**Compact folding home robot: product brief**

**Who and why**
- A rental firm lends robots by the month to families and older people.
- The robot tidies, carries laundry and clears worktops. It travels by van and gets knocked on the way and in each new home.
- Wanted: a wheeled robot with two arms, two grippers and a head, which folds itself up when idle.

**Size and mass**
- Folded: within a van rack bay 700 mm long, 550 wide and 450 high.
- At most 60 kg, a lift for two people.

**Work**
- 3 kg in each hand, set down 200 mm in from the edge of a 900 mm worktop, with the base against the cabinet.
- Grips things up to 60 mm thick.
- 1 m/s on a clear straight floor; crosses 10 mm door strips.
- Stands on a 5 degree slope with both loads at arm's length, in any direction.
- 8 hours of standby on one charge, in dry rooms at 10 to 35 °C.

**Safety**
- Never drives off a stair edge, from any side.
- A stop or power failure leaves body and arms where they are.
- Grip force at most 140 N (ISO/TS 15066, hand).
- Where folding parts close, a 25 mm finger gap (ISO 13854) remains, or closing stops at a touch.

**Service**
- The van driver swaps the battery with one hand tool.
- The workshop swaps a joint drive as a tested unit, and replaces scuffed outer panels.

**Volume and price**
- 100 robots a year.
- At most €40,000 each to the firm, and at most €50,000 of tooling in all.

The designer's answer:

**Getting the shoulders from 340 to 1,100 mm**

The worktop and the rack bay pull against each other. To reach over a 900 mm top, I want the shoulders near 1,100 mm, yet everything must lie under 450. The shoulders therefore rise about 750 mm.

A telescopic column is the obvious choice. Inside the bay a stage can be about 300 mm long and gives some 250 mm after overlap, so it takes three moving stages, plus a hinge to lay the torso down. I choose a folding column. Two hinges would set the height and the fore-and-aft place, but then the torso's angle follows from them. With three hinges (ankle, knee and hip) the torso can stay upright and the weight over the wheels at any working height.

From ankle to knee is 327 mm, from knee to hip 411 and from hip to shoulder 245. Folded, the shank lies forward in a well in the base, the thigh runs back over it, and the torso lies forward on top. The controller opens ankle and knee together: the knee alone would bring the lower fingertips down on the tray at 64 degrees, but with the ankle at 28 by then, the knee has risen about 130 mm. Upright, with the hinges at 56, 131 and 161 degrees, the shoulders stand at 120 + 319 + 411 + 244 = 1,094 mm.

The base carries two 130 mm hub motors at its rear corners, where I estimate 56% of the standing weight. At the front, a 125 mm castor with 40 mm of trail would sweep a circle about 200 mm across and take the battery's place. Omni wheels need no swivel room, so I use those. Track is 375 mm and wheelbase 428.

**Arms that double back and still straighten**

Each arm has seven axes, so that the hand can be placed and turned while the elbow keeps clear of the body. With the elbow's axis on the arm's centreline, the forearm could not lie beside the upper arm. I set the axis 48 mm off centre. The forearm then folds flat, 96 mm away, and at 180 degrees it runs in line again. Shoulder to fingertip is 668 mm.

**Seventeen joints from one construction**

The price rules out a special drive for each joint. I draw one hollow module in three sizes: three large ones for the column, eight medium ones for the first four axes of each arm, and six small ones for the wrists. Each has a bought strain wave reducer, frameless motor and spring brake, joined by a turned aluminium housing. Two screws of its own hold it together, so it is tested and stocked as a unit.

- **Column, 151 N m rated, 261 peak.** About 35 kg sits above the knee with both loads. 151 N m holds its mass centre 0.43 m out (151 / (35.5 × 9.81)). I estimate 155 at the worst allowed pose, just over the rating.
- **Shoulder, 34 rated, 64 peak.** The load alone asks 3 × 9.81 × 0.64 = 19 N m. With the arm's own weight I estimate 31 to 36. The elbow and the upper arm's turn have shorter levers and the same drive.
- **Wrist, 7.7 rated, 19 peak.** The load asks 3 × 9.81 × 0.207 = 6.1 N m, and about 7.4 with the hand.
- **Neck, 2 rated.** A 0.7 kg head at 144 mm asks 1 N m, so two hollow bus servos do.

The brakes hold 1.5 × 160 = 240 N m in the column, 56 in the arm and 15 in the wrist, all above these loads.

Each column hinge is a fork. The module drives the right plate, and a thin ball bearing on a hollow stub carries the left one, so sideways loads don't hang on the reducer's bearing alone. The fork's plates are 9.53 mm 6061. If one shank plate took all 155 N m, its section through the window and a tie bar's hole (about 11,000 mm³) would see 14 MPa. The bearing's 7 mm seat and the shoulder behind it set the thickness.

**A grip that holds but doesn't crush**

A bus servo turns a 12-tooth pinion on a 40-tooth sector, and two equal gears couple the fingers. Each finger rides on a parallelogram with 37 mm links, so its pad keeps its angle. At its own 1.5 N m the servo would press a shut pad with 1.5 × 40/12 / 2 / 0.037 = 68 N before friction and, as the links gain leverage, a fully open one with 68 / cos 65° = 160. A resistor in the servo therefore fixes its current limit at 1.2 N m, which leaves 68 × 1.2 / 1.5 = 54 N shut and 54 / cos 65° = 128 fully open. To hold 3 kg, the rubber pads then need a friction of 3 × 9.81 / (2 × 54) = 0.27.

**What 100 a year allows**

Moulds for some forty kinds of small plastic part would eat the tooling budget many times over. I have those sintered in PA12. The visible ones are painted, and the arm covers have their screw bosses built in. The large shells, end caps and tray are vacuum-formed in ABS, which needs only simple forms and asks for draft and even walls. The hull is one rolled sheet. Plates are cut by laser and bored on the mill. Arm brackets are milled from 7075, because weight out there costs shoulder torque. Only the shank cheek gets an injection mould, and I shape it so that one tool serves both sides. Cloth over base and torso gives a soft surface in the home.

**Power, cables and stopping**

A 48 V, 12 Ah pack (576 Wh) lies low at the front. One 6 mm trunk runs through the hollow joints to the torso. From there each arm is chained from driver to driver, with 4 mm cable to the elbow and 3 mm beyond. Loose cores in a sleeve take up the twist.

Stop buttons on both flanks cut the drive rail, and the brakes shut. The grippers stay on the standby rail and keep their hold.

At a stair edge, the wheel brakes give 2 × 4 / 0.065 = 123 N, or 2.0 m/s² at 60 kg. From 0.5 m/s, with 50 ms of delay, that takes 25 + 63 = 88 mm. Sensors at the hull's corners look about 160 mm beyond the axles and 120 outside the wheels. Full speed, which needs about 380 mm, is allowed only straight ahead over floor that the lidar sees.

**Building it and opening it again**

Modules are built and run in first. The chassis takes cradle, electrics, hull and wheels, then the column, then the torso. Each arm is finished on the bench and screwed on from inside the torso before the neck blocks the way. Back shell, head, battery and end caps close it.

Two screws and one plug free the front end cap; the rear one also hangs on the two Bowden cables of the wheel brakes. Behind the front one, two more screws free the battery's bar. All four are M4 button screws for the same 2.5 mm key.

**Check against the brief**

Folded size is met: about 620 mm long, 484 wide over the elbows and 400 high over the stitching. Mass is met on paper. I budgeted 50 kg and my sum by link comes to 54, against 60. The additions below must fit in the 6 kg left. Handholds for the two lifters are still to be drawn. Knocks aren't worked out: the firm must name the shock, and shells and joints be checked against it.

The worktop is met for reach: the straight arm goes about 300 mm past the base's front at 900 mm height. Payload is within every peak rating, but shoulder (36 N m on 34) and knee (155 on 151) can exceed their mean ratings, and the wrist is only 4% under. The controller must cut long holds short, after a time to be worked out and tested. Grip width is met at 68 mm.

Speed is met at 1.13 m/s (1,000 degrees a second on 65 mm), straight ahead only. On door strips, 15 mm remains under the lowest screw heads. With the loads held close, the front wheels need about 170 N to climb, and more with the loads ahead. The motors give 154 at their rating and 400 at their peak. To climb a square edge themselves, the rear tyres need a friction of √(65² − 55²) / 55 = 0.63, so crossing isn't shown: their grip is to be worked out for every load, and tested.

On the slope, I estimate that it bears 12 degrees with the loads ahead, 11 to the side and 5.7 to the rear, which is to be tested. That is tipping alone: the front wheels neither brake nor hold sideways, so the rear tyres' hold against sliding must be worked out too. About a third of all loaded poses would tip it, so safety there rests on the controller, and the need is missed so far. A separate monitor must cut the drive rail before any of these, and the rear wheels must move back within the bay's spare 80 mm, how far to be worked out, since this takes weight off them on door strips and at stair edges. Standby needs an average under 72 W (576 / 8). Computer, lidar and cameras can draw 60 + 3 + 6 = 69 before drivers and losses, so the computer must sleep, at a draw to be worked out and tested, as is cooling at 35 °C.

The stair edge is missed so far, and its stops are to be tested. Up to 0.5 m/s the sensors see far enough if the tyres grip, but with the loads held ahead the braked rear wheels carry little weight and may slip. Above that speed it rests on the lidar as well, which needs a backup floor sensor, its place and range to be worked out. With the loads held out, ahead or behind, the robot may only creep, at a speed to be worked out from the rear tyres' grip and from tipping: braking at 2.0 m/s² acts like a slope of 11.5 degrees, and to the rear it bears 5.7. Column and arms stay put after a stop or a power failure: met, with brakes of 240, 56 and 15 N m on loads of 155, 36 and 7.4. With the supply gone, though, the grippers let go, and the neck has no brake: missed for hands and head. Both need spring brakes, the grippers' with a hand release for trapped fingers, and the room for them is to be worked out. Grip force is under the limit on paper, but by only 12 N with the fingers fully open, which a servo 10% too strong would use up. The resistor must be chosen for the servo's tolerance, still to be asked of its maker. The force is to be tested shut and open, as is the hold on 3 kg.

The finger gap is missed. Folded, the thigh's back lies 22 to 24.5 mm under the chest, and 18.5 under the contact strip at the thigh's opening. That strip reopens the hip at a touch, and the last 30 degrees close slowly. A finger just ahead of the strip is still my open problem. So are several places without a strip: head and knee close to about 2.5 mm, arm and torso to 3, forearm and base rim to 4, thigh and foot to 4.5, the shank and its well to 5, and forearm and upper arm to 10. Each place needs a touch-sensitive edge that reopens the joint or, where none fits, a wider fold within the bay's spare 50 mm of height. The well's sides and the torso's flanks, which no higher fold widens, need the edge.

The battery swap is met with one key, and drives come out as units. Panels are partly missed: arm covers and end caps unscrew, but the hull's cloth and the tray are bonded, and the thigh's band comes off only with the column's left plates. The tray, which closes round the column's foot, must be split there and screwed on, the cloth put on panels that unscrew, and the band made in two halves. The tray's new shape and the places of its screws are to be worked out, so that the fingertips clear them even when the knee alone is pushed open by hand. Price and tooling are not costed, so neither limit is shown: quotes must be in before release. The shared module, the sintered covers and the single mould serve them.

**Where it can still tip, drop or pinch**

The model below has none of the changes that are still to come. All of them hold up its release, the panels too.

design.py (build123d, millimetres) builds the pieces and their assembly, and ends with product, the parts list, where each made piece names the folder of its shop programs. Its other words: bodies: what moves as one, the first standing still; joins: how the copies of a body hold; joints: a tree, each at 0 in the pose drawn; loops: pins that close a linkage; couples: gears, screws, belts and cables; rolls: how it runs on the floor; cables: drawn only; order: each copy with the way it comes from, and how far; show: about six seconds of the product at work; along: threaded on before the wire is fixed; yearly: how many are made in a year; spec: the ratings, loads, sizes and flows of such a product; drives: what moves each axis; tools: tool points with their payload. Part 1 of 5:

FILE: design.py
"""Folding home robot on wheels: a column of three hinges, two arms of seven axes, two grippers and a neck of two axes."""
import math
from collections import defaultdict
from functools import cache
from types import SimpleNamespace as Sizes

from build123d import *


# ---------------------------------------------------------------- skeleton, folded; points are (y, z)
ANKLE, KNEE, HIP = (182, 120), (-124, 236), (274, 338)
SHOULDER, ARM_X = (29, 338), 193
NECK = (36, 345)

# ---------------------------------------------------------------- stock and fits
PLATE, CHASSIS_SHEET, HULL_SHEET, BAND_SHEET = 9.53, 6.35, 2.28, 1.52
COVER, BOARD = 2, 1.6  # wall of the sintered covers; circuit boards
SLIP, BOND, GRIP, LEAD_IN = 0.03, 0.04, 0.03, 0.4  # play of a pilot, of a bonded seat; press; chamfer of a seat
PIN_D, REAMED, JOURNAL_PLAY = 3, 0.02, 0.04  # dowels and pivots; play of a pin in a reamed hole, of a journal in its bush
MOULD_DRAFT = math.tan(math.radians(1))
FORMED_BOND, PRINTED_PLAY = 0.1, 0.5  # adhesive on a formed face; play of a bought part in a sintered pocket
CLEAR = {2: 2.4, 2.5: 2.9, 3: 3.4, 4: 4.5, 5: 5.5, 6: 6.6, 8: 9}  # ISO 273 clearance holes
PITCH = {2: 0.4, 2.5: 0.45, 3: 0.5, 4: 0.7, 5: 0.8, 6: 1, 8: 1.25}
BOSS_D, BOSS_FLOOR, BOSS_WELL, TAPPING_CLEAR, TAPPING_PILOT = 8.4, 3, 6, 3.2, 2.3  # cover screws ST2.9


# ---------------------------------------------------------------- joint modules; depths count back from the output face
def module_size(name, **sizes):
    m = Sizes(name=name, **sizes)
    m.seat = m.case + m.flange
    m.stack_from = m.seat + (m.winding - m.stack) / 2
    m.stack_to = m.stack_from + m.stack
    m.fixed_from = m.case + 0.2  # the front bearing locates the rotor shaft both ways; the rear one floats on its wave washer
    m.fixed_to = m.fixed_from + m.bearing_w
    m.retainer_pcd = m.hub_d + 3.5
    m.retainer_d = m.retainer_pcd + 6.5
    m.wall_from = m.seat + m.winding + 1
    m.back = m.wall_from + m.wall
    m.hub_end = m.wall_from + m.bearing_w + 2
    m.brake_end = m.back + m.brake
    m.board = m.brake_end + 4.5
    m.cup_floor = 0.45 * m.case - 0.5
    m.shaft_end = m.brake_end + 1.3
    m.ring_from = m.shaft_end + 0.3
    return m


# Rated torque is the reducer's limit for the mean torque, and less than motor x ratio x 0.7. Peak torque is its limit for starts and stops,
# to which the drivers hold the current: 2.3, 4.8 and 7 A, at 0.12, 0.12 and 0.33 N m an ampere.
# Flat strain wave reducers of sizes 14, 20 and 32, frameless motors, ball bearings 6801, 6803 and 6805
WRIST_DRIVE = module_size(
    "Wrist", ratio=100, rated=7.7, peak=19, speed=180,
    reducer_d=55, case=22, cam=7, flange=3, barrel_d=44, mount_pcd=49, mount_count=4, mount_m=2.5, mount_screw=16,
    output_d=40, output_pcd=30, output_count=4, output_m=3, output_screw=10, pilot_d=18, pilot=2, dowel_d=3,
    motor_d=40, stack=10, winding=17, gap_d=25.5, rotor_bore=17, shield_d=41, shield=3, cord=1, wall=3.5, hub_d=24.5, lip=0.9,
    bearing_bore=12, bearing_ring=14.9, bearing_d=21, bearing_w=5, shaft_d=11, shaft_bore=9, tube_d=8, tube_wall=1,
    brake=8, board_d=43, board_hole=11, board_pcd=34, board_m=2.5, board_screw=18, plug_r=9.5, plug_h=3, tie_pcd=50.2, tie_m=2, tie_screw=8, tie_angle=90,
    output_ring_d=20, motor_ring_d=28)
ARM_DRIVE = module_size(
    "Arm", ratio=160, rated=34, peak=64, speed=120,
    reducer_d=70, case=26, cam=7, flange=4, barrel_d=56, mount_pcd=62, mount_count=6, mount_m=3, mount_screw=16,
    output_d=52, output_pcd=40, output_count=6, output_m=4, output_screw=12, pilot_d=24, pilot=2, dowel_d=4,
    motor_d=50, stack=14, winding=22, gap_d=35, rotor_bore=26, shield_d=52, shield=3, cord=1, wall=4, hub_d=30, lip=1.5,
    bearing_bore=17, bearing_ring=19.9, bearing_d=26, bearing_w=5, shaft_d=16, shaft_bore=13, tube_d=12, tube_wall=1,
    brake=8, board_d=54, board_hole=13, board_pcd=43, board_m=2.5, board_screw=18, plug_r=12.5, plug_h=3.8, tie_pcd=63, tie_m=2, tie_screw=8, tie_angle=120,
    output_ring_d=23, motor_ring_d=36)
COLUMN_DRIVE = module_size(
    "Column", ratio=160, rated=151, peak=261, speed=40,
    reducer_d=110, case=39, cam=12, flange=8, barrel_d=78, mount_pcd=100, mount_count=8, mount_m=5, mount_screw=25,
    output_d=86, output_pcd=66, output_count=8, output_m=6, output_screw=20, pilot_d=44, pilot=3, dowel_d=6,
    motor_d=70, stack=25, winding=35, gap_d=51, rotor_bore=40, shield_d=86, shield=4, cord=1.5, wall=6, hub_d=42, lip=2.5,
    bearing_bore=25, bearing_ring=28.8, bearing_d=37, bearing_w=7, shaft_d=24, shaft_bore=20, tube_d=19, tube_wall=1.5,
    brake=14, board_d=76, board_hole=20, board_pcd=62, board_m=3, board_screw=25, plug_r=19, plug_h=6, tie_pcd=100, tie_m=3, tie_screw=16, tie_angle=90,
    output_ring_d=30, motor_ring_d=50)
BOARD_SCREW_ANGLES = (90, 210, 330)
MOTOR_TRACK, OUTPUT_CHIP_INSET = 2, 1.25  # width of the motor ring's magnet, whose chip lies over its rim; the output ring's chip lies this far inside its rim
LEAD_D, LEAD_HOLE, LEAD_PITCH = 2.1, 2.3, 6.8  # each phase lead has a hole of its own
TUBE_STEP, TUBE_BUSH = 0.5, 4  # the wire tube's ends are turned down by this; length of the bush that centres it in the rotor shaft
TUBE_RELIEF = 0.06  # off the tube's journal: 0.04 of play is left after the bush has been pressed in and the tube hard-anodised
BRAKE_FLAT, RETAINER_M, RETAINER_SCREW, RETAINER_ANGLES = 0.3, 2, 4, (0, 120, 240)  # depth of the flats that drive the brake disc; screws of the bearing's retainer


def station(drive, axis, facing, face, centre, plug, dowel):
    """Where a module stands: its output face looks along the axis (1) or against it (-1); plug and dowel are angles."""
    return Sizes(drive=drive, axis=axis, facing=facing, face=face, centre=centre, plug=plug, dowel=dowel, seat=face - facing * drive.seat)


# ---------------------------------------------------------------- base
BASE_HALF, BASE_FLOOR, DECK_Z, BASE_FRONT, BASE_REAR = 229, 18, 177, -178, 310
BILGE_R, RIM_R, RIM_Z, COVE_R, COVE_X = 78, 25, 173, 40, 154
CLOTH, CLOTH_HEM_Z, CLOTH_EDGE = 2, 84, ((-30, 84), (-24, 155), (-5, 200))  # its edge on an end cap, from the hull's end
CAP_PROFILE, CAP_BROW_R, CAP_EDGE_R, CAP_DRAFT, CAP_WALL = ((-73, 0), (-40, 150), (20, 240)), 90, 18, 1.5, 1.8
PANEL_W, PANEL_H, PANEL_R, PANEL_Z, PANEL_DEPTH, PANEL_WALL = 146, 54, 11, 93.5, 10, 2
TONGUE_W, TONGUE_Z, CAP_LUG_ANGLE, CAP_SCREW_Y = 35, 117, -14, 7  # the caps' screws lie under the cloth's hem
SONAR_D, SONARS, LIDAR_W, LIDAR_H, LIDAR_UP, LIDAR_RIM, LIDAR_EARS = 13, ((-41, -6), (41, -6)), 33, 17, 13, 3, ((-29, 0), (29, 0))
REAR_SONARS, CONTROLS, CLIFF_D, CLIFF_SENSORS = ((-60, 0), (60, 0)), ((-36, 10), (-18, -10), (0, 10), (18, -10), (36, 10)), 8, ((-135, -36), (135, -36))
# A cliff sensor at each corner of the hull looks down past the end cap, at the floor 160 beyond the axle and 120 outside the wheel
CORNER_SETBACK, CORNER_Z, CORNER_DIP, CORNER_SPLAY, CORNER_WINDOW, CORNER_SENSOR, CORNER_DEPTH = 20, 153, 45, 26, (13, 34), (8, 16), 9
TRAY_HALF, TRAY_R, TRAY_WALL, WELL_HALF, WELL_R, WELL_FLOOR, WELL_DRAFT, LIP_X = 181, 45, 1.9, 139, 67, 30, 3, 152
DIP_R, DIP_HALF, DIP_SLOPE = 77, 26, 30  # the badge swings through this dip in the well as the knee opens
LIGHT_X, LIGHT_Y, LIGHT_W, LIGHT_L = 206, -124, 6, 24
BUTTON, BUTTON_D, BUTTON_H, PANEL_THREAD = (-112, 155), 30, 8, 16
CHASSIS_Z = BASE_FLOOR + HULL_SHEET
FLOOR_Z = CHASSIS_Z + CHASSIS_SHEET
CHASSIS_HALF, CHASSIS_BEND_R, CHASSIS_WALL_Z, HULL_SCREWS = 155, 10, (50, 92), tuple((x, y) for x in (-131, 131) for y in (-160, 60, 295))
# The wheels stand in the four corners; the driven pair is at the rear, where the column puts most of the weight
WHEEL_D, WHEEL_Y, WHEEL_X, WHEEL_W, WHEEL_PCD, WHEEL_GAP = 130, 283, 165, 45, 36, 4
OMNI_D, OMNI_Y, OMNI_W, OMNI_ROLLERS, ROLLER_D, ROLLER_L = 125, -145, 43, 8, 19, 30
BATTERY, BATTERY_Y, BATTERY_RAIL, CRADLE_WALL, CRADLE_H, CRADLE_FOOT, BAR_SCREW_Z = (200, 110, 72), -105, 5, 13, 24, 4, 15
CRADLE_SCREWS = tuple((x, BATTERY_Y + y) for x in (-118, 118) for y in (-35, 45))
POWER_BOARD, POWER_BOARD_Y, HUB_BOARD, BOARD_MARGIN, STANDOFF = (210, 64), 279, (100, 76), 5, 8
POWER_POSTS = ((16, 14), (6, -15), (-54, 24))  # under the middle of the long board, where plugs are pushed in
CONTACTOR, CONTACTOR_AT, RESISTOR, RESISTOR_AT = (40, 40, 45), (62, 20), (16, 50, 16), (-84, 30)
THERMAL_SWITCH = (8, 20, 4)  # on the brake resistor
POWER_SOCKETS = Sizes(battery=84, coil=-60, stop=-16, wheel=0, light=16)  # along the board's edges
UPRIGHT_SOCKETS, UPRIGHT_Y = Sizes(rear_cap=0, trunk=-32, front_cap=-72), 24  # in a row behind the tray's well, where a hand reaches them with the rear cap off
FRONT_SOCKET, FRONT_SOCKET_LUG = (-112.5, -150, 37), 3  # on the battery's cradle, 28 behind the front cap

# ---------------------------------------------------------------- column
FORK_X, KNEE_R, HIP_R, THIGH_HALF, HIP_HALF = 100, 62, 60, 54, 58.5
CHEEK_FROM, CHEEK_TO, CHEEK_EDGE_R, CHEEK_WALL, GROOVE_X, GROOVE_W, GROOVE_DEPTH = 55, 134, 24, 2.5, 71, 22, 2.5
SHANK = math.dist(ANKLE, KNEE)
SHANK_SLOPE = math.degrees(math.atan2(ANKLE[1] - KNEE[1], ANKLE[0] - KNEE[0]))
SHANK_ENDS = ((-SHANK / 2, 0), (SHANK / 2, 0))  # knee and ankle, from the shank's middle
SHANK_R, TIE_D, TIES, LID_GAP, LID_POSTS, CHEEK_SCREWS = 48, 25, ((-12, -33), (40, -30)), 40, ((-85, 32), (-85, -32), (85, 32)), (-70, 70)
THIGH_OUTLINE = ((*KNEE, KNEE_R), (115, 294, 120), (*HIP, HIP_R), (160, 292, -40), (60, 552, -300))
THIGH_SPACERS, FOOT_SPACERS, SPACER_D = ((-45, 200), (-20, 248), (120, 200), (216, 284)), ((137, 62), (227, 62)), 20
BAND_SEAM_Y, BAND_SCREWS, FOOT_SCREWS, HOOD_Z, HOOD_SCREW_Z = 80, (68, 92), (132, 182, 232), 50, 85
STUB_D, STUB_FLANGE_D, STUB_FLANGE, STUB_PCD, STUB_BEARING = 44, 70, 6, 57, (40, 52, 7)
ANKLE_AT = station(COLUMN_DRIVE, "x", 1, FORK_X, ANKLE, 270, 180 + SHANK_SLOPE)
KNEE_AT = station(COLUMN_DRIVE, "x", 1, FORK_X, KNEE, 0, SHANK_SLOPE)
HIP_AT = station(COLUMN_DRIVE, "x", 1, FORK_X, HIP, 240, 0)
SIDE_X = KNEE_AT.seat  # outer face of the foot's and the thigh's plates
BADGE_TILT, BADGE_FLATS, BADGE_R, BADGE_RECESS = 11, 70, 67, 53
BADGE_WING = ((27, 71, 19, 25), (41, 68.5, 19, 29), (55, 64.5, 34, 42), (62, 62.6, 31, 36))  # angle, radius, half width at top and at foot
BADGE_FOOT = ((-27, 71, 18, 24), (-52, 72, 18, 36), (-75, 62.6, 18, 30))
DISH, DISH_DROP, DISH_DEPTH, DISH_WALL = (42.5, 37), 2, 3, 2  # half axes; it is let into the band as a piece of its own

# ---------------------------------------------------------------- torso, neck and head; heights count from the shoulders
TORSO_HALF, TORSO_R, TORSO_FLANK_R, TORSO_EDGE_R, TORSO_FLAT = 144, 61, 100, 30, 107
TORSO_WALL, TORSO_CLOTH, TORSO_SEAM, LIP_R, SLOT_DRAFT = 2.1, 0.5, 0.25, 6, 2  # formed ABS shells under a stretch knit
NECK_SLOT, HIP_SLOT = (30, 76, 8), (59.5, 213, 12)  # half width, end, corner radius
CHEST_SLOTS, SHOULDER_HOLE_R, HIP_HOLE_R = (((NECK_SLOT[0], 45, 9), -1, "neck"), ((HIP_SLOT[0], 156, 9), 1, "thigh")), 39.5, 56.5
STRIP_NOSE, STRIP_GRIP, STRIP_OUT, STRIP_IN, STRIP_END = 3.5, 5, 6, 2, 240  # contact strip round the thigh's opening: past and over the edge, outside and inside the shell
STITCH_OFFSET, STITCH, STITCH_PITCH = 9, 7, 10
FRAME_END, FRAME_HALF, LUG_X, LUG_ANGLE = 52, 44, 103.5, -8
DECK_Y, DECK_TOP, DECK_SCREWS = (84, 180), -16, (98, 166)
COMPUTER, COMPUTER_Y, HUB_BOARD_Y = (110, 80, 42), 152, 142
COOLER_CHANNEL, COOLER_CHANNELS, COOLER_Z = (4, 14), tuple(range(-48, 49, 8)), 33.5  # width and height; places across and above the deck
GUARD_DEPTH, GUARD_WALL, INTAKE_HALF, INTAKE_END, INTAKE_TOP = 13.5, 1.5, 60, 216, 31
HUB_SOCKETS = Sizes(trunk=12, arm=-17, computer=5, neck=-25)  # along the board's edges
COMPUTER_SCREWS = tuple((x, COMPUTER_Y + y) for x in (-30, 30) for y in (-30, 20))
NECK_R, NECK_HALF, STEM_D, STEM_END = 36, 28.5, 54, -67
NECK_CHEEK_X, NECK_CHEEK, NECK_BOSS_D, NECK_FEET, NECK_FOOT = 36, 8, 20, (92, 105), 12
SERVO_D, SERVO_L, SERVO_NOSE, SERVO_BORE, SERVO_PCD, SERVO_HORN_PCD = 46, 25, 4, 7, 36, 14
HEAD_W, HEAD_H, HEAD_R, HEAD_Y, HEAD_BACK, VISOR_DEPTH, VISOR_DRAFT, VISOR_WALL, COLLAR_D = 232, 92, 42, -90, 42, 78, 2.5, 1.8, 48
SHELF_Z, DEPTH_CAMERA, DEPTH_CAMERA_Y, DEPTH_CAMERA_SCREWS = 14, (90, 25, 25), -26, (-22.5, 22.5)
SOUND_PORTS = ((60, 0), (-60, 0))  # speaker and microphones
VISOR_SCREW, VISOR_BOSS_X = (8, 0), 110  # one in each end of the head shell

# ---------------------------------------------------------------- right arm, from the middle of its shoulder
ELBOW, FOREARM_Z, WRIST_Y, YAW, YAW_SWING = (229, -48), -96, 23, (-16.5, -39), 60
J1 = station(ARM_DRIVE, "x", 1, FORK_X + PLATE + ARM_DRIVE.seat - ARM_X, (0, 0), -30, 270)
J2 = station(ARM_DRIVE, "z", 1, 42, (0, 0), 180, 270)
J3 = station(ARM_DRIVE, "y", -1, 62, (0, 0), -30, 270)
J4 = station(ARM_DRIVE, "x", -1, -33.5, ELBOW, 135, 39)
J5 = station(WRIST_DRIVE, "y", -1, 83, (0, FOREARM_Z), 180, 180)
J6 = station(WRIST_DRIVE, "x", 1, 24, (WRIST_Y, FOREARM_Z), 180, 180)
J7 = station(WRIST_DRIVE, "z", -1, -124, YAW, 135, 90)
ARM_RING, ARM_FOOT, ANGLE_WALL, WRIST_RING, FORK_FOOT, HAND_PLATE, EAR = 7, 6, 8, 6, 6, 5, 6
CABLE_SLOT, SLOT_RUN, SLOT_GROMMET, ANGLE_GROMMET, BORE_GROMMET = 6.4, 6, 6, 14, 3
BARREL_R, BARREL_TOP, BARREL_FOOT, BARREL_CAP, CROWN_Z = 46, 31.5, -40, 7, 58
STUB_ROOT_R, STUB_NECK_R, STUB_BLEND_R = 38.5, 31, 28
BARREL_SCREWS = tuple((x, y) for x in (-26, 26) for y in (-26, 26))
CAP_ROWS = ((0, 46, 72, 45.5), (15, 46, 71, 45), (35, 45.5, 66, 41), (55, 45, 58, 35), (75, 44.3, 48.5, 31), (91.5, 44, 46, 30))  # y, half width, top, radius
UPPER_W, UPPER_H, UPPER_R, UPPER_FROM, LIMB_END, LIMB_END_R = 88, 92, 30, 92.5, 227, 24
ELBOW_R, ELBOW_FROM, ELBOW_TO, ELBOW_HEEL = 43, -30, 49, (169, FOREARM_Z)
FOREARM_X, FOREARM_H, FOREARM_R, FOREARM_FROM, NOSE_Y, FORK_SPLIT, FORK_END = (-46, 44), 80, 28, 96, 68, 23.5, -29
WRIST_R, WRIST_BARREL_R, WRIST_BOTTOM, WRIST_TOP, WRIST_CROWN = 38, 33, -122, -62, -55.5
CAP_SCREWS, UPPER_SCREWS = ((-35.5, 58), (35.5, 58)), ((-13, 172), (13, 172))
FOREARM_SCREWS, FORK_SCREWS, WRIST_SCREWS = ((166, -107), (190, -92)), ((72.5, FOREARM_Z - 18.5), (72.5, FOREARM_Z + 18.5)), ((-30, -9.5), (11, -13))
FOREARM_SEAM, FOREARM_LIP, BULKHEAD, BULKHEAD_Y, BULKHEAD_PLAY = ELBOW_FROM - 1, 3, 3, 122, 0.15
SEAM_SCREWS, SEAM_BOSS, SEAM_FLOOR = ((BULKHEAD_Y, FOREARM_Z - 30), (BULKHEAD_Y, FOREARM_Z + 30)), 16, 2.5

# ---------------------------------------------------------------- right gripper, from the last axis at the forearm's height
HAND_X, HAND_Y, HAND_H, HAND_CHAMFER = (-40, 47.5), (-89, -28), 72, 6
FINGER_X, FINGER_W, TAB_W, FINGER_TIP, PAD = -14.5, 35, 16, -171, 3
PAD_Y, PAD_TOE, PAD_WINDOW = (-166, -124), 1, (18, 20)  # the pads meet at their tips first; a window seats round things
KNUCKLE, CRANK, LINK, CRANK_W, CRANK_HUB = (-69, 22), (-77, 9), 37, 10, 11
GRIP_SQUEEZE, GRIP_TRAVEL = 3, 65  # the cranks' swing: inward until the pads press on each other, and outward
GEAR_MODULE, GEAR_W, BACKLASH, END_PLAY = 1, 5, 0.05, 0.2
GEAR_TEETH, SECTOR_TEETH, PINION_TEETH, PINION_SHIFT, SECTOR_SPAN, MESH_ANGLE = 18, 40, 12, 0.3, (13.5, 103.5), 27
AXLE_SQUARE, PINION_SQUARE, AXLE_BUSH, TIP_BUSH, PINION_BUSH = 5.5, 5, (8, 10), (5, 7), (4, 5.5)
FRAME_Y, FRAME_Z, FRAME_WALL, FRAME_R, FRAME_FOOT = (-84, -42), (-28, 30), 4, 6, (-58.5, -19)
GRIP_SERVO_X, GRIP_SERVO, GRIP_SERVO_DROP, GRIP_SERVO_HOLES, GRIP_LEAD, GRIP_LEAD_D = 13.5, (26, 24, 40), 11, (8.5, (-10, -27.5)), (-51, -14), 7
GRIP_PORT_D, GRIP_PORT = 10, (-51.2, -13.8)  # the lead's way to the servo
WINDOW, WINDOW_W, WINDOW_H, WINDOW_DEPTH, WINDOW_SHEET, CAMERA = (25, -1.5), 26, 55, 2.5, 1.5, (19.4, 10.5, 36.5)
HAND_SCREWS, HAND_DOWELS = tuple((x, y) for x in (-10, 10) for y in (-45.5, -54.5)), ((-10, -50), (10, -50))
SOLE_SCREWS, HAND_LID_SCREWS, PALM_SCREWS = ((-10, -30), (10, -30)), ((-54, -12), (-54, 12)), ((-77.5, -24), (-63.5, -24))
KNURL = 0.1

# ================================================================ features
CUT, KEEP = Mode.SUBTRACT, Mode.INTERSECT
X, Y, Z = Vector(1, 0, 0), Vector(0, 1, 0), Vector(0, 0, 1)
WAY = {"x": X, "y": Y, "z": Z}
CENTRE, FAR = [(0, 0)], 700


def plane(axis, at):
    """The plane square to an axis, in which sketches count (y, z), (x, z) or (x, y); or a plane of its own, offset."""
    if isinstance(axis, Plane):
        return axis.offset(at)
    return {"x": Plane.YZ.offset(at), "y": Plane.XZ.offset(-at), "z": Plane.XY.offset(at)}[axis]


def point(axis, at, spot):
    return plane(axis, at).from_local_coords(spot)


def polar(d, angles, centre=(0, 0)):
    return [(centre[0] + d / 2 * math.cos(math.radians(a)), centre[1] + d / 2 * math.sin(math.radians(a))) for a in angles]


def bolt_circle(d, count, centre=(0, 0), zero=0):
    """Holes that straddle the angle zero."""
    return polar(d, [zero + (k + 0.5) * 360 / count for k in range(count)], centre)


def belt_run(circles):
    """Centre, radius, heading and sweep of a belt on each circle (u, v, r), anticlockwise; a negative radius lies outside."""
    pairs = zip(circles[-1:] + circles[:-1], circles)
    headings = [math.degrees(math.atan2(b[1] - a[1], b[0] - a[0]) + math.asin((a[2] - b[2]) / math.dist(a[:2], b[:2]))) for a, b in pairs]
    sweeps = [(b - a) % 360 for a, b in zip(headings, headings[1:] + headings[:1])]
    return [(c[:2], c[2], heading, sweep - 360 * (c[2] < 0)) for c, heading, sweep in zip(circles, headings, sweeps)]


def belt(*circles, inset=0):
    """The outline of a belt round circles; a radius of 0 is a corner."""
    circles = tuple((u, v, r and r - inset) for u, v, r in circles)
    arcs = [polar(2 * r, (heading - 90, heading - 90 + sweep / 2, heading - 90 + sweep), centre) for centre, r, heading, sweep in belt_run(circles)]
    with BuildSketch() as sketch:
        with BuildLine():
            for arc, following in zip(arcs, arcs[1:] + arcs[:1]):
                if math.dist(arc[0], arc[2]) > 1e-6:
                    ThreePointArc(*arc)
                Line(arc[2], following[0])
        make_face()
    return sketch.sketch


def outline(*corners):
    """A polygon of corners (u, v), or (u, v, radius) where they are rounded."""
    with BuildSketch() as sketch:
        Polygon(*[c[:2] for c in corners], align=None)
        for u, v, radius in (c for c in corners if len(c) == 3):
            fillet(sketch.vertices().sort_by_distance((u, v, 0))[0], radius)
    return sketch.sketch


def oblong(u0, u1, v0, v1, radius=0):
    with BuildSketch() as sketch:
        with Locations(((u0 + u1) / 2, (v0 + v1) / 2)):
            RectangleRounded(abs(u1 - u0), abs(v1 - v0), radius) if radius else Rectangle(abs(u1 - u0), abs(v1 - v0))
    return sketch.sketch


def centred(width, height, radius=0, centre=(0, 0), inset=0):
    return oblong(centre[0] - width / 2 + inset, centre[0] + width / 2 - inset, centre[1] - height / 2 + inset, centre[1] + height / 2 - inset, radius and radius - inset)


def slot(width, start, end):
    return belt((*start, width / 2), (*end, width / 2))


def pad(sketch, axis, start, end, mode=Mode.ADD):
    way = axis.z_dir if isinstance(axis, Plane) else WAY[axis]
    extrude(plane(axis, start) * sketch, amount=end - start, dir=way, mode=mode)


def block(xs, ys, zs, mode=Mode.ADD):
    pad(oblong(*xs, *ys), "z", *zs, mode)


def rods(d, spots, axis, start, end, mode=Mode.ADD):
    with BuildSketch() as sketch:
        with Locations(*spots):
            Circle(d / 2)
    pad(sketch.sketch, axis, start, end, mode)


def holes(d, spots, axis, start, end):
    rods(d, spots, axis, start, end, CUT)


def turn(*profile, axis="z", centre=(0, 0), mode=Mode.ADD):
    """Revolves a profile of (diameter, position along the axis), with a third number where a corner is rounded."""
    side = Plane(point(axis, 0, centre), x_dir=plane(axis, 0).x_dir, z_dir=plane(axis, 0).x_dir.cross(WAY[axis]))
    revolve(side * outline(*[(d / 2, *rest) for d, *rest in profile]), Axis(side.origin, WAY[axis]), mode=mode)


def turn_back(*profile):
    """The same for a module's piece, by (diameter, depth)."""
    turn(*[(d, -depth) for d, depth in profile])


def seat(d, centre, axis, mouth, end, lead_in=LEAD_IN):
    """A bore with a chamfer at its mouth."""
    inward = math.copysign(lead_in, end - mouth)
    turn((0, mouth), (d + 2 * lead_in, mouth), (d, mouth + inward), (d, end), (0, end), axis=axis, centre=centre, mode=CUT)


def mount_spots(at):
    return bolt_circle(at.drive.mount_pcd, at.drive.mount_count, at.centre, at.plug)


def output_spots(at):
    return bolt_circle(at.drive.output_pcd, at.drive.output_count, at.centre, at.dowel)


def housing_seat(at, thickness):
    """The bore and the screw holes that take a module's housing."""
    end = at.seat - at.facing * thickness
    seat(at.drive.barrel_d, at.centre, at.axis, at.seat, end)
    holes(CLEAR[at.drive.mount_m], mount_spots(at), at.axis, at.seat, end)


def output_seat(at, thickness):
    """The pilot bore, dowel hole and screw holes that take a module's output flange."""
    end = at.face + at.facing * thickness
    seat(at.drive.pilot_d, at.centre, at.axis, at.face, end)
    holes(CLEAR[at.drive.output_m], output_spots(at), at.axis, at.face, end)
    holes(at.drive.dowel_d + REAMED, polar(at.drive.output_pcd, [at.dowel], at.centre), at.axis, at.face, end)


def hollow(skin, wall=COVER):
    add(skin(0))
    add(skin(wall), mode=CUT)


def bosses(skin, spots, axis, face, way, heads):
    """Bosses from a cover's wall to a bracket's face: with wells for the screws' heads, or with pilot holes for their tips."""
    with BuildPart() as posts:
        rods(BOSS_D, spots, axis, face, face + way * 100)
        add(skin(COVER / 2), mode=KEEP)
    add(posts.part)
    if heads:
        holes(TAPPING_CLEAR, spots, axis, face, face + way * BOSS_FLOOR)
        holes(BOSS_WELL, spots, axis, face + way * BOSS_FLOOR, face + way * 100)
    else:
        holes(TAPPING_PILOT, spots, axis, face, face + way * 10)


def sausage(half_section, front, rear):
    """A half section (x, z above 0) drawn along y from front to rear, with both ends turned about x."""
    with BuildPart() as body:
        pad(half_section, "y", front, rear)
        mirror(about=Plane.XY)
        revolve(plane("y", front) * half_section, Axis((0, front, 0), X), 180)
        revolve(plane("y", rear) * half_section, Axis((0, rear, 0), -X), 180)
    return body.part


def mirrored(shape, about=Plane.YZ):
    with BuildPart() as piece:
        mirror(shape, about)
    return piece.part


def ring(bore, d, start, end):
    with BuildPart() as piece:
        turn((bore, start), (d, start), (d, end), (bore, end))
    return piece.part


# ================================================================ joint module: the output face is z = 0, the motor lies below
def board_spots(m):
    return polar(m.board_pcd, BOARD_SCREW_ANGLES)


def lead_spots(m):
    return [(x, -math.sqrt((m.board_pcd / 2) ** 2 - x ** 2)) for x in (-LEAD_PITCH, 0, LEAD_PITCH)]


def tie_spots(m):
    """Two countersunk screws close the module, so that it is tested and stocked as a unit."""
    return polar(m.tie_pcd, [m.tie_angle, -m.tie_angle])


def housing_profiles(m):
    """Outside from the flange to the rear, and inside from the mouth to the rear."""
    barrel, groove_d, groove = m.barrel_d - SLIP, m.shield_d + 2.6 * m.cord, m.case + 0.8 * m.cord
    floor = m.wall_from + m.bearing_w + 0.8
    outside = [(m.reducer_d, m.case), (m.reducer_d, m.seat), (barrel, m.seat), (barrel, m.back - 0.5), (barrel - 1, m.back),
               (m.hub_d, m.back), (m.hub_d, m.hub_end - 0.3), (m.hub_d - 0.6, m.hub_end)]
    inside = [(groove_d, m.case), (groove_d, groove), (m.shield_d, groove), (m.shield_d, m.case + m.shield), (m.motor_d + 0.6, m.case + m.shield),
              (m.motor_d, m.case + m.shield + 0.3), (m.motor_d, m.stack_to), (m.motor_d - 3, m.stack_to), (m.motor_d - 3, m.wall_from),
              (m.bearing_d + 0.6, m.wall_from), (m.bearing_d, m.wall_from + 0.3), (m.bearing_d, floor), (m.bearing_d - 3, floor), (m.bearing_d - 3, m.hub_end)]
    return outside, inside


def housing(m):
    outside, inside = housing_profiles(m)
    with BuildPart() as piece:
        turn_back(*outside, *inside[::-1])
        holes(CLEAR[m.mount_m], bolt_circle(m.mount_pcd, m.mount_count), "z", -m.case, -m.seat)
        holes(m.board_m, board_spots(m), "z", -m.wall_from, -m.back)
        holes(LEAD_HOLE, lead_spots(m), "z", -m.wall_from, -m.back)
        for spot in tie_spots(m):
            seat(CLEAR[m.tie_m], spot, "z", -m.seat, -m.case, (HEADS["ISO10642"][m.tie_m][0] - CLEAR[m.tie_m]) / 2)
        if m is ARM_DRIVE:  # for the dowel that clocks an arm on the torso
            holes(PIN_D + REAMED, polar(m.mount_pcd, [0]), "z", -m.case, -m.seat)
    return piece.part


def shield_profiles(m):
    """Outside and inside, both from the reducer's side to the rear: the retainer's recess, the bearing's seat, and the lip that takes the rearward thrust."""
    spigot, rim, recess, end = m.shield_d - 2 - SLIP, m.shield_d - SLIP, m.retainer_d + 1, m.fixed_to + m.lip
    outside = [(spigot - 0.6, m.case - 1), (spigot, m.case - 0.7), (spigot, m.case), (rim, m.case), (rim, m.case + m.shield - 0.3),
               (rim - 0.6, m.case + m.shield), (m.hub_d, m.case + m.shield), (m.hub_d, end)]
    inside = [(recess, m.case - 1), (recess, m.fixed_from), (m.bearing_d + 0.6, m.fixed_from), (m.bearing_d, m.fixed_from + 0.3),
              (m.bearing_d, m.fixed_to), (m.bearing_d - 3, m.fixed_to), (m.bearing_d - 3, end)]
    return outside, inside


def retainer_spots(m):
    return polar(m.retainer_pcd, RETAINER_ANGLES)


def end_shield(m):
    outside, inside = shield_profiles(m)
    with BuildPart() as piece:
        turn_back(*outside, *inside[::-1])
        holes(RETAINER_M, retainer_spots(m), "z", -m.fixed_from, -m.case - m.shield)
    return piece.part


def bearing_retainer(m):
    """It clamps the front bearing's outer ring against the end shield's lip."""
    with BuildPart() as piece:
        rods(m.retainer_d, CENTRE, "z", 0, BAND_SHEET)
        holes(m.bearing_d - 3, CENTRE, "z", 0, BAND_SHEET)
        for spot in retainer_spots(m):
            seat(CLEAR[RETAINER_M], spot, "z", BAND_SHEET, 0, (HEADS["ISO10642"][RETAINER_M][0] - CLEAR[RETAINER_M]) / 2)
    return piece.part


def shaft_profiles(m):
    """Seats for wave generator, bearing, rotor, bearing and brake, from the front to the rear; and the bore, with the seat of the wire tube's bush."""
    front, end, press, slip = m.case - 2 - m.cam, m.shaft_end, m.shaft_d + GRIP, m.shaft_d - BOND
    shoulder, rotor = m.bearing_ring - 0.5, m.rotor_bore - BOND
    outside = [(press - 0.6, front), (press, front + 0.3), (press, m.case - 2), (m.bearing_bore, m.case - 1.2),
               (m.bearing_bore, m.fixed_to), (shoulder, m.fixed_to), (shoulder, m.stack_from - 0.5), (rotor - 0.6, m.stack_from - 0.5), (rotor, m.stack_from - 0.2),
               (rotor, m.stack_to), (m.rotor_bore + 2, m.stack_to), (m.rotor_bore + 2, m.stack_to + 1.5), (shoulder, m.stack_to + 1.5), (shoulder, m.wall_from),
               (m.bearing_bore, m.wall_from), (m.bearing_bore, m.hub_end - 0.3), (slip, m.hub_end + 0.5),
               (slip, end - 0.3), (slip - 0.6, end)]
    bore = m.shaft_bore - TUBE_STEP
    return outside, [(bore, front), (bore, end - TUBE_BUSH), (m.shaft_bore, end - TUBE_BUSH), (m.shaft_bore, end - 0.2), (m.shaft_bore + 0.4, end)]


def shaft_flats(m):
    """The brake disc slides over two flats and stops where they end: their distance from the axis, and that depth."""
    return (m.shaft_d - BOND) / 2 - BRAKE_FLAT, m.hub_end + 0.5


def rotor_shaft(m):
    (outside, inside), (flat, stop) = shaft_profiles(m), shaft_flats(m)
    with BuildPart() as piece:
        turn_back(*outside, *inside[::-1])
        for side in (-1, 1):
            block((side * flat, side * m.shaft_d), (-m.shaft_d, m.shaft_d), (-stop, -m.shaft_end), CUT)
    return piece.part


def tube_profile(m):
    """One shoulder stops on the output flange, the other carries the output's encoder ring; before it lies the bush's journal."""
    spigot, journal, journal_from, end = m.tube_d - TUBE_STEP, m.tube_d - TUBE_RELIEF, m.shaft_end - TUBE_BUSH - 1, m.board - 0.5
    return [(spigot - 0.4, 0), (spigot, 0.3), (spigot, m.cup_floor), (m.tube_d, m.cup_floor), (m.tube_d, journal_from - 1), (journal, journal_from),
            (journal, m.ring_from), (spigot, m.ring_from), (spigot, end - 0.3), (spigot - 0.4, end)]


def wire_tube(m):
    outside, bore = tube_profile(m), m.tube_d - 2 * m.tube_wall
    with BuildPart() as piece:
        turn_back(*outside, (bore, outside[-1][1]), (bore, 0))
    return piece.part


@cache
def tube_bush(m_name):
    m = DRIVES[m_name]
    return ring(m.tube_d + JOURNAL_PLAY, m.shaft_bore + GRIP, -m.shaft_end, TUBE_BUSH - m.shaft_end)


def driver(m):
    """The bare board: its underside faces the encoder rings, its plugs lie on the x axis."""
    with BuildPart() as piece:
        turn((m.board_hole, 0), (m.board_d, 0), (m.board_d, BOARD), (m.board_hole, BOARD))
        holes(m.board_m + 0.2, [(x, -y) for x, y in board_spots(m)], "z", 0, BOARD)
    return piece.part


@cache
def reducer_case(m_name):
    """Circular spline and outer race, with the lip seal and the ring of crossed rollers."""
    m = DRIVES[m_name]
    race, rollers, spline = m.output_d + 0.6, m.case / 4, m.shield_d - 4.4
    with BuildPart() as piece:
        turn_back((m.output_d + 0.1, 1.5), (m.reducer_d - 1, 1.5), (m.reducer_d, 2), (m.reducer_d, m.case), (m.shield_d - 2, m.case), (m.shield_d - 2, m.case - 1.5),
                  (spline, m.case - 1.5), (spline, m.case / 2), (race, m.case / 2), (race, rollers + 1.8), (race - 3.6, rollers), (race, rollers - 1.8), (race, 2.5), (m.output_d + 0.1, 2.5))
        holes(m.mount_m, bolt_circle(m.mount_pcd, m.mount_count), "z", -m.case, 10 - m.case)
        holes(m.tie_m, tie_spots(m), "z", -m.case, 10 - m.case)
    return piece.part


@cache
def reducer_output(m_name):
    """Output flange and flexspline cup, with pilot and dowel."""
    m = DRIVES[m_name]
    pilot, flange, rollers, cup, bore = m.pilot_d - SLIP, m.cup_floor + 0.5, m.case / 4, m.shield_d - 5, m.tube_d - TUBE_STEP + BOND
    with BuildPart() as piece:
        turn_back((bore, 0), (m.tube_d + 6, -m.pilot), (pilot - 0.6, -m.pilot), (pilot, 0.3 - m.pilot), (pilot, 0), (m.output_d, 0),
                  (m.output_d, rollers - 1.7), (m.output_d - 3.4, rollers), (m.output_d, rollers + 1.7), (m.output_d, flange), (cup, flange), (cup, m.case - 2),
                  (cup - 1.4, m.case - 2), (cup - 1.4, flange), (cup - 3, m.cup_floor), (bore, m.cup_floor))
        holes(m.output_m, bolt_circle(m.output_pcd, m.output_count), "z", 0, 2 - flange)
        rods(m.dowel_d, polar(m.output_pcd, [0]), "z", 0, m.pilot + 1)
    return piece.part


@cache
def wave_generator(m_name):
    """Its hub holds the front bearing's inner ring against the shaft's shoulder."""
    m = DRIVES[m_name]
    front, rear, hub_d, hub_bore = m.case - 2 - m.cam, m.case - 2, m.bearing_ring - 0.5, m.bearing_bore + 0.2
    with BuildPart() as piece:
        turn_back((m.shaft_d, front), (m.shield_d - 7, front), (m.shield_d - 7, rear), (hub_d, rear), (hub_d, m.fixed_from), (hub_bore, m.fixed_from), (hub_bore, rear), (m.shaft_d, rear))
    return piece.part


@cache
def stator(m_name):
    m = DRIVES[m_name]
    with BuildPart() as piece:
        turn_back((m.gap_d, m.stack_from), (m.motor_d - BOND, m.stack_from), (m.motor_d - BOND, m.stack_to), (m.gap_d, m.stack_to))
        turn_back((m.gap_d + 2.5, m.seat), (m.motor_d - 5, m.seat), (m.motor_d - 5, m.seat + m.winding), (m.gap_d + 2.5, m.seat + m.winding))  # end turns
    return piece.part


@cache
def rotor(m_name):
    m = DRIVES[m_name]
    return ring(m.rotor_bore, m.gap_d - 1, -m.stack_to, -m.stack_from)


@cache
def brake(m_name):
    """Coil, springs and plates, with three posts that carry the driver."""
    m = DRIVES[m_name]
    with BuildPart() as piece:
        turn_back((m.hub_d + 0.1, m.back), (m.board_d, m.back), (m.board_d, m.brake_end), (m.shaft_d + 4, m.brake_end), (m.shaft_d + 4, m.hub_end + 2.3),
                  (m.board_pcd - 5, m.hub_end + 2.3), (m.board_pcd - 5, m.hub_end + 0.3), (m.hub_d + 0.1, m.hub_end + 0.3))
        rods(2 * m.board_m, board_spots(m), "z", -m.brake_end, -m.board)
        holes(CLEAR[m.board_m], board_spots(m), "z", -m.back, -m.board)
        holes(LEAD_HOLE, lead_spots(m), "z", -m.back, -m.brake_end)
    return piece.part


@cache
def brake_disc(m_name):
    m = DRIVES[m_name]
    with BuildPart() as piece:
        turn_back((m.shaft_d, m.hub_end + 0.5), (m.board_pcd - 6, m.hub_end + 0.5), (m.board_pcd - 6, m.hub_end + 2.1), (m.shaft_d + 2.4, m.hub_end + 2.1),
                  (m.shaft_d + 2.4, m.brake_end - 1), (m.shaft_d, m.brake_end - 1))
        flat, stop = shaft_flats(m)
        for side in (-1, 1):
            block((side * (flat + BOND / 2), side * m.shaft_d / 2), (-m.shaft_d / 4, m.shaft_d / 4), (-stop, 1 - m.brake_end))
    return piece.part


@cache
def motor_encoder_ring(m_name):
    """A narrow magnet with the motor's poles, far out on an aluminium hub, so that each ring's field is weak at the other's chip."""
    m = DRIVES[m_name]
    bore, end, track = m.shaft_d, m.brake_end, m.motor_ring_d - 2 * MOTOR_TRACK
    with BuildPart() as piece:
        turn_back((bore, end - 1), (bore + 2.4, end - 1), (bore + 2.4, end + 0.4), (m.motor_ring_d, end + 0.4), (m.motor_ring_d, end + 3.2),
                  (track, end + 3.2), (track, end + 1.2), (bore, end + 1.2))
    return piece.part


@cache
def output_encoder_ring(m_name):
    m = DRIVES[m_name]
    return ring(m.tube_d - TUBE_STEP + BOND, m.output_ring_d, -m.ring_from - 1.6, -m.ring_from)


@cache
def inner_ring(bore, ring_d, width):
    with BuildPart() as piece:
        turn((bore, 0), (ring_d, 0), (ring_d, width / 2 - 0.8), (ring_d - 1.2, width / 2), (ring_d, width / 2 + 0.8), (ring_d, width), (bore, width))
    return piece.part


@cache
def outer_ring(ring_d, d, width):
    """With its shields, and a ridge in the inner ring's raceway for the balls."""
    bore = ring_d + 0.2
    with BuildPart() as piece:
        turn((bore, 0), (d, 0), (d, width), (bore, width), (bore, width / 2 + 0.8), (bore - 1.2, width / 2), (bore, width / 2 - 0.8))
    return piece.part


@cache
def wave_washer(bearing_d):
    return ring(bearing_d - 4.6, bearing_d - 0.4, 0, 0.8)


@cache
def o_ring(bore, cord):
    with BuildPart() as piece:
        Torus((bore + cord) / 2, cord / 2)
    return piece.part


DRIVES = {m.name: m for m in (WRIST_DRIVE, ARM_DRIVE, COLUMN_DRIVE)}


@cache
def make_wrist_motor_housing():
    return housing(WRIST_DRIVE)


@cache
def make_wrist_end_shield():
    return end_shield(WRIST_DRIVE)


@cache
def make_wrist_bearing_retainer():
    return bearing_retainer(WRIST_DRIVE)


@cache
def make_wrist_rotor_shaft():
    return rotor_shaft(WRIST_DRIVE)


@cache
def make_wrist_wire_tube():
    return wire_tube(WRIST_DRIVE)


@cache
def make_wrist_driver():
    return driver(WRIST_DRIVE)


@cache
def make_arm_motor_housing():
    return housing(ARM_DRIVE)


@cache
def make_arm_end_shield():
    return end_shield(ARM_DRIVE)


@cache
def make_arm_bearing_retainer():
    return bearing_retainer(ARM_DRIVE)


@cache
def make_arm_rotor_shaft():
    return rotor_shaft(ARM_DRIVE)


@cache
def make_arm_wire_tube():
    return wire_tube(ARM_DRIVE)


@cache
def make_arm_driver():
    return driver(ARM_DRIVE)


@cache
def make_column_motor_housing():
    return housing(COLUMN_DRIVE)


@cache
def make_column_end_shield():
    return end_shield(COLUMN_DRIVE)


@cache
def make_column_bearing_retainer():
    return bearing_retainer(COLUMN_DRIVE)


@cache
def make_column_rotor_shaft():
    return rotor_shaft(COLUMN_DRIVE)


@cache
def make_column_wire_tube():
    return wire_tube(COLUMN_DRIVE)


@cache
def make_column_driver():
    return driver(COLUMN_DRIVE)


# ================================================================ screws and other standard parts
HEADS = {"ISO4762": {2.5: (4.5, 2.5, 2), 3: (5.5, 3, 2.5), 4: (7, 4, 3), 5: (8.5, 5, 4), 6: (10, 6, 5), 8: (13, 8, 6)},  # diameter, height, key
         "ISO7380": {3: (5.7, 1.65, 2), 4: (7.6, 2.2, 2.5), 5: (9.5, 2.75, 3)}, "ISO10642": {2: (4.5, 1.24, 1.3), 3: (6.7, 1.86, 2), 6: (13.4, 3.72, 4)}}


def hexagon(flats):
    with BuildSketch() as sketch:
        RegularPolygon(flats / 2, 6, major_radius=False)
    return sketch.sketch


@cache
def screw(standard, d, length):
    head_d, head, key = HEADS[standard][d]
    crown = {"ISO4762": [(head_d, 0), (head_d, head), (0, head)], "ISO7380": [(head_d, 0), (head_d, head / 4), (0.6 * head_d, head), (0, head)]}
    with BuildPart() as piece:
        if standard in crown:
            turn((0, -length), (d, -length), (d, 0), *crown[standard])
            pad(hexagon(key), "z", head, 0.4 * head, CUT)
        else:
            turn((0, -length), (d, -length), (d, -head), (head_d, 0), (0, 0))
            pad(hexagon(key), "z", 0, -0.6 * head, CUT)
    return piece.part


@cache
def tapping_screw(length, d=2.9, head_d=5.5, head=2.4):
    with BuildPart() as piece:
        turn((0, -length), (d, 0.8 * d - length), (d, 0), (head_d, 0), (head_d, head / 2), (0.6 * head_d, head), (0, head))
        for width, height in ((2.8, 0.7), (0.7, 2.8)):
            pad(centred(width, height), "z", head, head / 3, CUT)
    return piece.part


@cache
def standoff(length):
    """Hexagon of 5.5 across flats, with an M3 stud of 4 below and an M3 hole above."""
    with BuildPart() as piece:
        pad(hexagon(5.5), "z", 0, length)
        rods(3, CENTRE, "z", 0, -4)
        holes(3, CENTRE, "z", length, length - 6)
    return piece.part


@cache
def pin(length, knurled=0):
    """The knurl at its upper end is drawn as a plain step."""
    with BuildPart() as piece:
        turn((0, 0), (PIN_D - 0.4, 0), (PIN_D, 0.4), (PIN_D, length - 0.4), (PIN_D - 0.4, length), (0, length))
        if knurled:
            rods(PIN_D + KNURL, CENTRE, "z", length - knurled, length - 0.6)
    return piece.part


@cache
def grommet(d, length, run=0):
    """A rubber sleeve that lines a bore, or a slot along x; it hangs below z = 0."""
    with BuildPart() as piece:
        for width, mode in ((d - BOND, Mode.ADD), (d - 1.4, CUT)):
            pad(slot(width, (0, 0), (run, 0)) if run else disc(width), "z", 0, -length, mode)
    return piece.part

@cache
def countersunk_tapping_screw(length, d=2.9, head_d=5.5):
    with BuildPart() as piece:
        turn((0, -length), (d, 0.8 * d - length), (d, (d - head_d) / 2), (head_d, 0), (0, 0))
        for width, height in ((2.8, 0.7), (0.7, 2.8)):
            pad(centred(width, height), "z", 0, -1.1, CUT)
    return piece.part


# ================================================================ arm brackets, all
def blended(*sketches, radius):
    """Outlines joined, with their inside corners rounded for the cutter."""
    with BuildSketch() as sketch:
        for part in sketches:
            add(part)
        offset(amount=radius)
        offset(amount=-radius)
    return sketch.sketch


def disc(d, centre=(0, 0)):
    with BuildSketch() as sketch:
        with Locations(centre):
            Circle(d / 2)
    return sketch.sketch


FOOT_D, RING_D, FORK_H, ROOT_R = ARM_DRIVE.output_d + 2, WRIST_DRIVE.reducer_d + 3, 46, 8
ANGLE_SLOT, FOREARM_SLOT, FORK_SLOT = ((y, y + SLOT_RUN) for y in (44.5, 146, 67))  # ends of the cable slots, in y
HAND_SLOT = (-5, GRIP_LEAD[0])
BEAM_FLANGE, BEAM_RIB, CROSS_X, CROSS_Y, CROSS_HALF = 12, 18, (-20, 6), (-11, -5), 14
ANGLE_W, HAUNCH_Y, HAUNCH_LEG, HAUNCH_FOOT = 46, 40, 48, 25
CHANNEL_HALF, CHANNEL_WALL, CHANNEL_X, CHANNEL_ELBOW_R = 25, 5, -21, 32
COLLAR_DEPTH, COLLAR_END, COLLAR_NECK, HEAD_WELL = 24, 14, 36, 7.5  # the shoulder bracket is this deep from its foot to there; width of its neck; wells for the two screws that its neck covers
SHOULDER_BORE, SHOULDER_DROP_D, SHOULDER_DROP_X = 14, 11, -41  # the cable's way in through the foot, and down through the neck


def collar_depth(x):
    return COLLAR_DEPTH if x < COLLAR_END else ARM_RING


def covered_screws():
    return [spot for spot in output_spots(J1) if abs(spot[1]) < COLLAR_DEPTH / 2]


@cache
def make_shoulder_bracket():
    """From the first axis's output to the second axis's housing: a deep neck and collar carry the arm's moment when it is held out sideways."""
    foot, pilot_end, under = J1.face + ARM_FOOT, J1.face + J1.drive.pilot + 0.5, J2.seat - COLLAR_DEPTH
    with BuildPart() as piece:
        rods(FOOT_D, CENTRE, "x", J1.face, foot)
        pad(blended(centred(70, 70, 17), oblong(J1.face, 0, -COLLAR_NECK / 2, COLLAR_NECK / 2), oblong(J1.face, foot, -24.1, 24.1), radius=6), "z", under, J2.seat)
        block((COLLAR_END, FAR), (-FAR, FAR), (under, J2.seat - ARM_RING), CUT)
        seat(J1.drive.pilot_d, J1.centre, "x", J1.face, pilot_end)
        holes(CLEAR[J1.drive.output_m], output_spots(J1), "x", J1.face, foot)
        holes(J1.drive.dowel_d + REAMED, polar(J1.drive.output_pcd, [J1.dowel]), "x", J1.face, foot)
        holes(HEAD_WELL, covered_screws(), "x", foot, 0)
        holes(SHOULDER_BORE, CENTRE, "x", pilot_end, SHOULDER_DROP_X)
        holes(SHOULDER_DROP_D, [(SHOULDER_DROP_X, 0)], "z", under, J2.seat)
        housing_seat(J2, COLLAR_DEPTH)
        for x, y in BARREL_SCREWS:
            holes(3, [(x, y)], "z", J2.seat - collar_depth(x), J2.seat - collar_depth(x) + 11)
    return piece.part


@cache
def make_shoulder_angle():
    """From the second axis's output to the third axis's output; a stepped haunch fills the corner between the two drives."""
    top, back, ear, half = J2.face + ANGLE_WALL, J3.face - ANGLE_WALL, CAP_SCREWS[1][0] + 4, ANGLE_W / 2
    root = (HAUNCH_Y - ROOT_R, J2.face - ROOT_R)
    with BuildPart() as piece:
        pad(blended(disc(FOOT_D), oblong(-half, half, 0, J3.face), radius=8), "z", J2.face, top)
        pad(blended(disc(FOOT_D), oblong(-half, half, 0, top), centred(2 * ear, EAR), radius=4), "y", back, J3.face)
        block((-half, half), (root[0], back), (root[1], J2.face))
        block((-half, half), (HAUNCH_LEG, back), (HAUNCH_FOOT, J2.face))
        holes(2 * ROOT_R, [root], "x", -ANGLE_W, ANGLE_W)
        pad(slot(CABLE_SLOT, *[(0, y) for y in ANGLE_SLOT]), "z", top, HAUNCH_FOOT, CUT)
        output_seat(J2, ANGLE_WALL)
        output_seat(J3, ANGLE_WALL)
        holes(TAPPING_CLEAR, CAP_SCREWS, "z", -EAR / 2, EAR / 2)
    return piece.part


@cache
def make_upper_arm_beam():
    """From the third axis's housing, over its driver, to the elbow's housing."""
    half, flange, root, web_from, flange_end = 36, BEAM_FLANGE, J3.seat + ARM_RING, 140, 160
    with BuildPart() as piece:
        pad(centred(2 * half, 2 * half, 24), "y", J3.seat, root)
        pad(oblong(root, flange_end, -half, half), "x", -flange, flange)
        pad(oblong(root, flange_end + 10, 6 - half, half - 6, 4), "x", -flange, flange, CUT)
        pad(belt((web_from, -half, 0), (flange_end, -half, 0), (174, -54.5, -19), (*ELBOW, half), (222, 8, -20), (flange_end, half, 0), (web_from, half, 0)), "x", J4.seat, J4.seat + ARM_RING)
        pad(oblong(root, web_from + 6, 6 - half, half - 6, 4), "x", -flange, flange, CUT)
        pad(centred(16, EAR, centre=(UPPER_SCREWS[0][1], 0)), "x", -BEAM_RIB, BEAM_RIB)
        housing_seat(J3, ARM_RING)
        holes(J3.drive.barrel_d, CENTRE, "y", root, root + 4)
        housing_seat(J4, ARM_RING)
        holes(TAPPING_CLEAR, UPPER_SCREWS, "z", -EAR / 2, EAR / 2)
    return piece.part


@cache
def make_right_forearm_beam():
    """A channel from the elbow's output to the fifth axis's housing; its flanges end where the upper arm swings."""
    outer, back, heel = J4.face - ARM_FOOT, J5.seat + WRIST_RING, ELBOW_HEEL
    low, high, inside = FOREARM_Z - CHANNEL_HALF, FOREARM_Z + CHANNEL_HALF, CHANNEL_HALF - CHANNEL_WALL
    room = belt((back + ROOT_R, FOREARM_Z - inside + ROOT_R, ROOT_R), (*heel, inside), (*ELBOW, CHANNEL_ELBOW_R - CHANNEL_WALL),
                (ELBOW[0] - CHANNEL_ELBOW_R, FOREARM_Z + inside, 0), (back + ROOT_R, FOREARM_Z + inside - ROOT_R, ROOT_R))
    with BuildPart() as piece:
        pad(belt((J5.seat, low, 0), (*heel, CHANNEL_HALF), (*ELBOW, CHANNEL_ELBOW_R), (heel[0] - 16, high + 20, -20), (J5.seat, high, 0)), "x", outer, CHANNEL_X)
        pad(room, "x", J4.face, CHANNEL_X, CUT)
        block((J4.face, CHANNEL_X), (back, FAR), (high, FAR), CUT)
        holes(2 * (ELBOW_R + COVER + 1.5), [ELBOW], "x", J4.face, CHANNEL_X)
        pad(belt((outer, low, 0), (CHANNEL_X + 1, low - 6, -6), (*J5.centre, RING_D / 2), (CHANNEL_X + 1, high + 6, -6), (outer, high, 0)), "y", J5.seat, back)
        pad(slot(CABLE_SLOT, *[(y, FOREARM_Z) for y in FOREARM_SLOT]), "x", outer, J4.face, CUT)
        output_seat(J4, ARM_FOOT)
        housing_seat(J5, WRIST_RING)
        holes(TAPPING_CLEAR, FOREARM_SCREWS, "x", outer, J4.face)
    return piece.part


@cache
def make_left_forearm_beam():
    return mirrored(make_right_forearm_beam())


@cache
def make_wrist_fork():
    """From the fifth axis's output to the sixth axis's output."""
    outer, low, high = J6.face + FORK_FOOT, FOREARM_Z - FORK_H / 2, FOREARM_Z + FORK_H / 2
    with BuildPart() as piece:
        pad(belt((*J5.centre, FORK_H / 2), (outer, low, 0), (outer, high, 0)), "y", J5.face - FORK_FOOT, J5.face)
        pad(belt((*J6.centre, FORK_H / 2), (J5.face, low, 0), (J5.face, high, 0)), "x", J6.face, outer)
        pad(slot(CABLE_SLOT, *[(y, FOREARM_Z) for y in FORK_SLOT]), "x", J6.face, outer, CUT)
        output_seat(J5, FORK_FOOT)
        output_seat(J6, FORK_FOOT)
        holes(TAPPING_CLEAR, FORK_SCREWS, "x", J6.face, outer)
    return piece.part


@cache
def make_wrist_cross():
    """The housings of the sixth and the seventh axis, at right angles."""
    joint, low, high = CROSS_Y, FOREARM_Z - CROSS_HALF, FOREARM_Z + CROSS_HALF
    with BuildPart() as piece:
        pad(belt((joint[0], low, 0), (joint[1] - 1, low - 6, -6), (*J6.centre, RING_D / 2), (joint[1] - 1, high + 6, -6), (joint[0], high, 0)), "x", J6.seat - WRIST_RING, J6.seat)
        pad(belt((*YAW, RING_D / 2), (*WRIST_SCREWS[1], 4.5), (CROSS_X[1], joint[1], 0), (*WRIST_SCREWS[0], 4.5)), "z", J7.seat, J7.seat + WRIST_RING)
        block(CROSS_X, joint, (low, high))
        housing_seat(J6, WRIST_RING)
        housing_seat(J7, WRIST_RING)
        holes(TAPPING_CLEAR, WRIST_SCREWS, "z", J7.seat, J7.seat + WRIST_RING)
    return piece.part


# ================================================================ arm covers
@cache
def barrel_skin(inset):
    """The shoulder's barrel, with the stub that reaches into the torso; the room inside is open at all three ends."""
    stub = [(2 * STUB_ROOT_R, -60 - inset), (2 * STUB_ROOT_R, -54 - inset / 2), (2 * STUB_NECK_R, -46.5 - inset / 2), (2 * STUB_NECK_R, -37, STUB_BLEND_R + inset), (2 * STUB_ROOT_R, -25)]
    with BuildPart() as skin:
        turn((0, stub[0][1]), *[(d - 2 * inset, *rest) for d, *rest in stub], (0, stub[-1][1]), axis="x")
        block((1 - BARREL_R, 0), (-FAR, FAR), (BARREL_TOP + inset, FAR), CUT)
        turn((0, BARREL_FOOT - inset), (86 - 2 * inset, BARREL_FOOT - inset), (89 - 2 * inset, -30, 30),
             (2 * (BARREL_R - inset), 5, 200), (2 * (BARREL_R - inset), BARREL_TOP + inset), (0, BARREL_TOP + inset))
    return skin.part


@cache
def make_shoulder_cover_a():
    """The front half of the right barrel and the rear half of the left one."""
    with BuildPart() as piece:
        hollow(barrel_skin)
        with BuildPart():
            for x, y in BARREL_SCREWS:
                pad(slot(8, (x, y), (1.3 * x, 1.3 * y)), "z", BARREL_FOOT, J2.seat - collar_depth(x))
            add(barrel_skin(COVER / 2), mode=KEEP)
        holes(CLEAR[3], BARREL_SCREWS, "z", BARREL_FOOT, J2.seat - ARM_RING)
        split(bisect_by=Plane.XZ.offset(0.05))
    return piece.part


@cache
def make_shoulder_cover_b():
    return mirrored(make_shoulder_cover_a(), Plane.XZ)
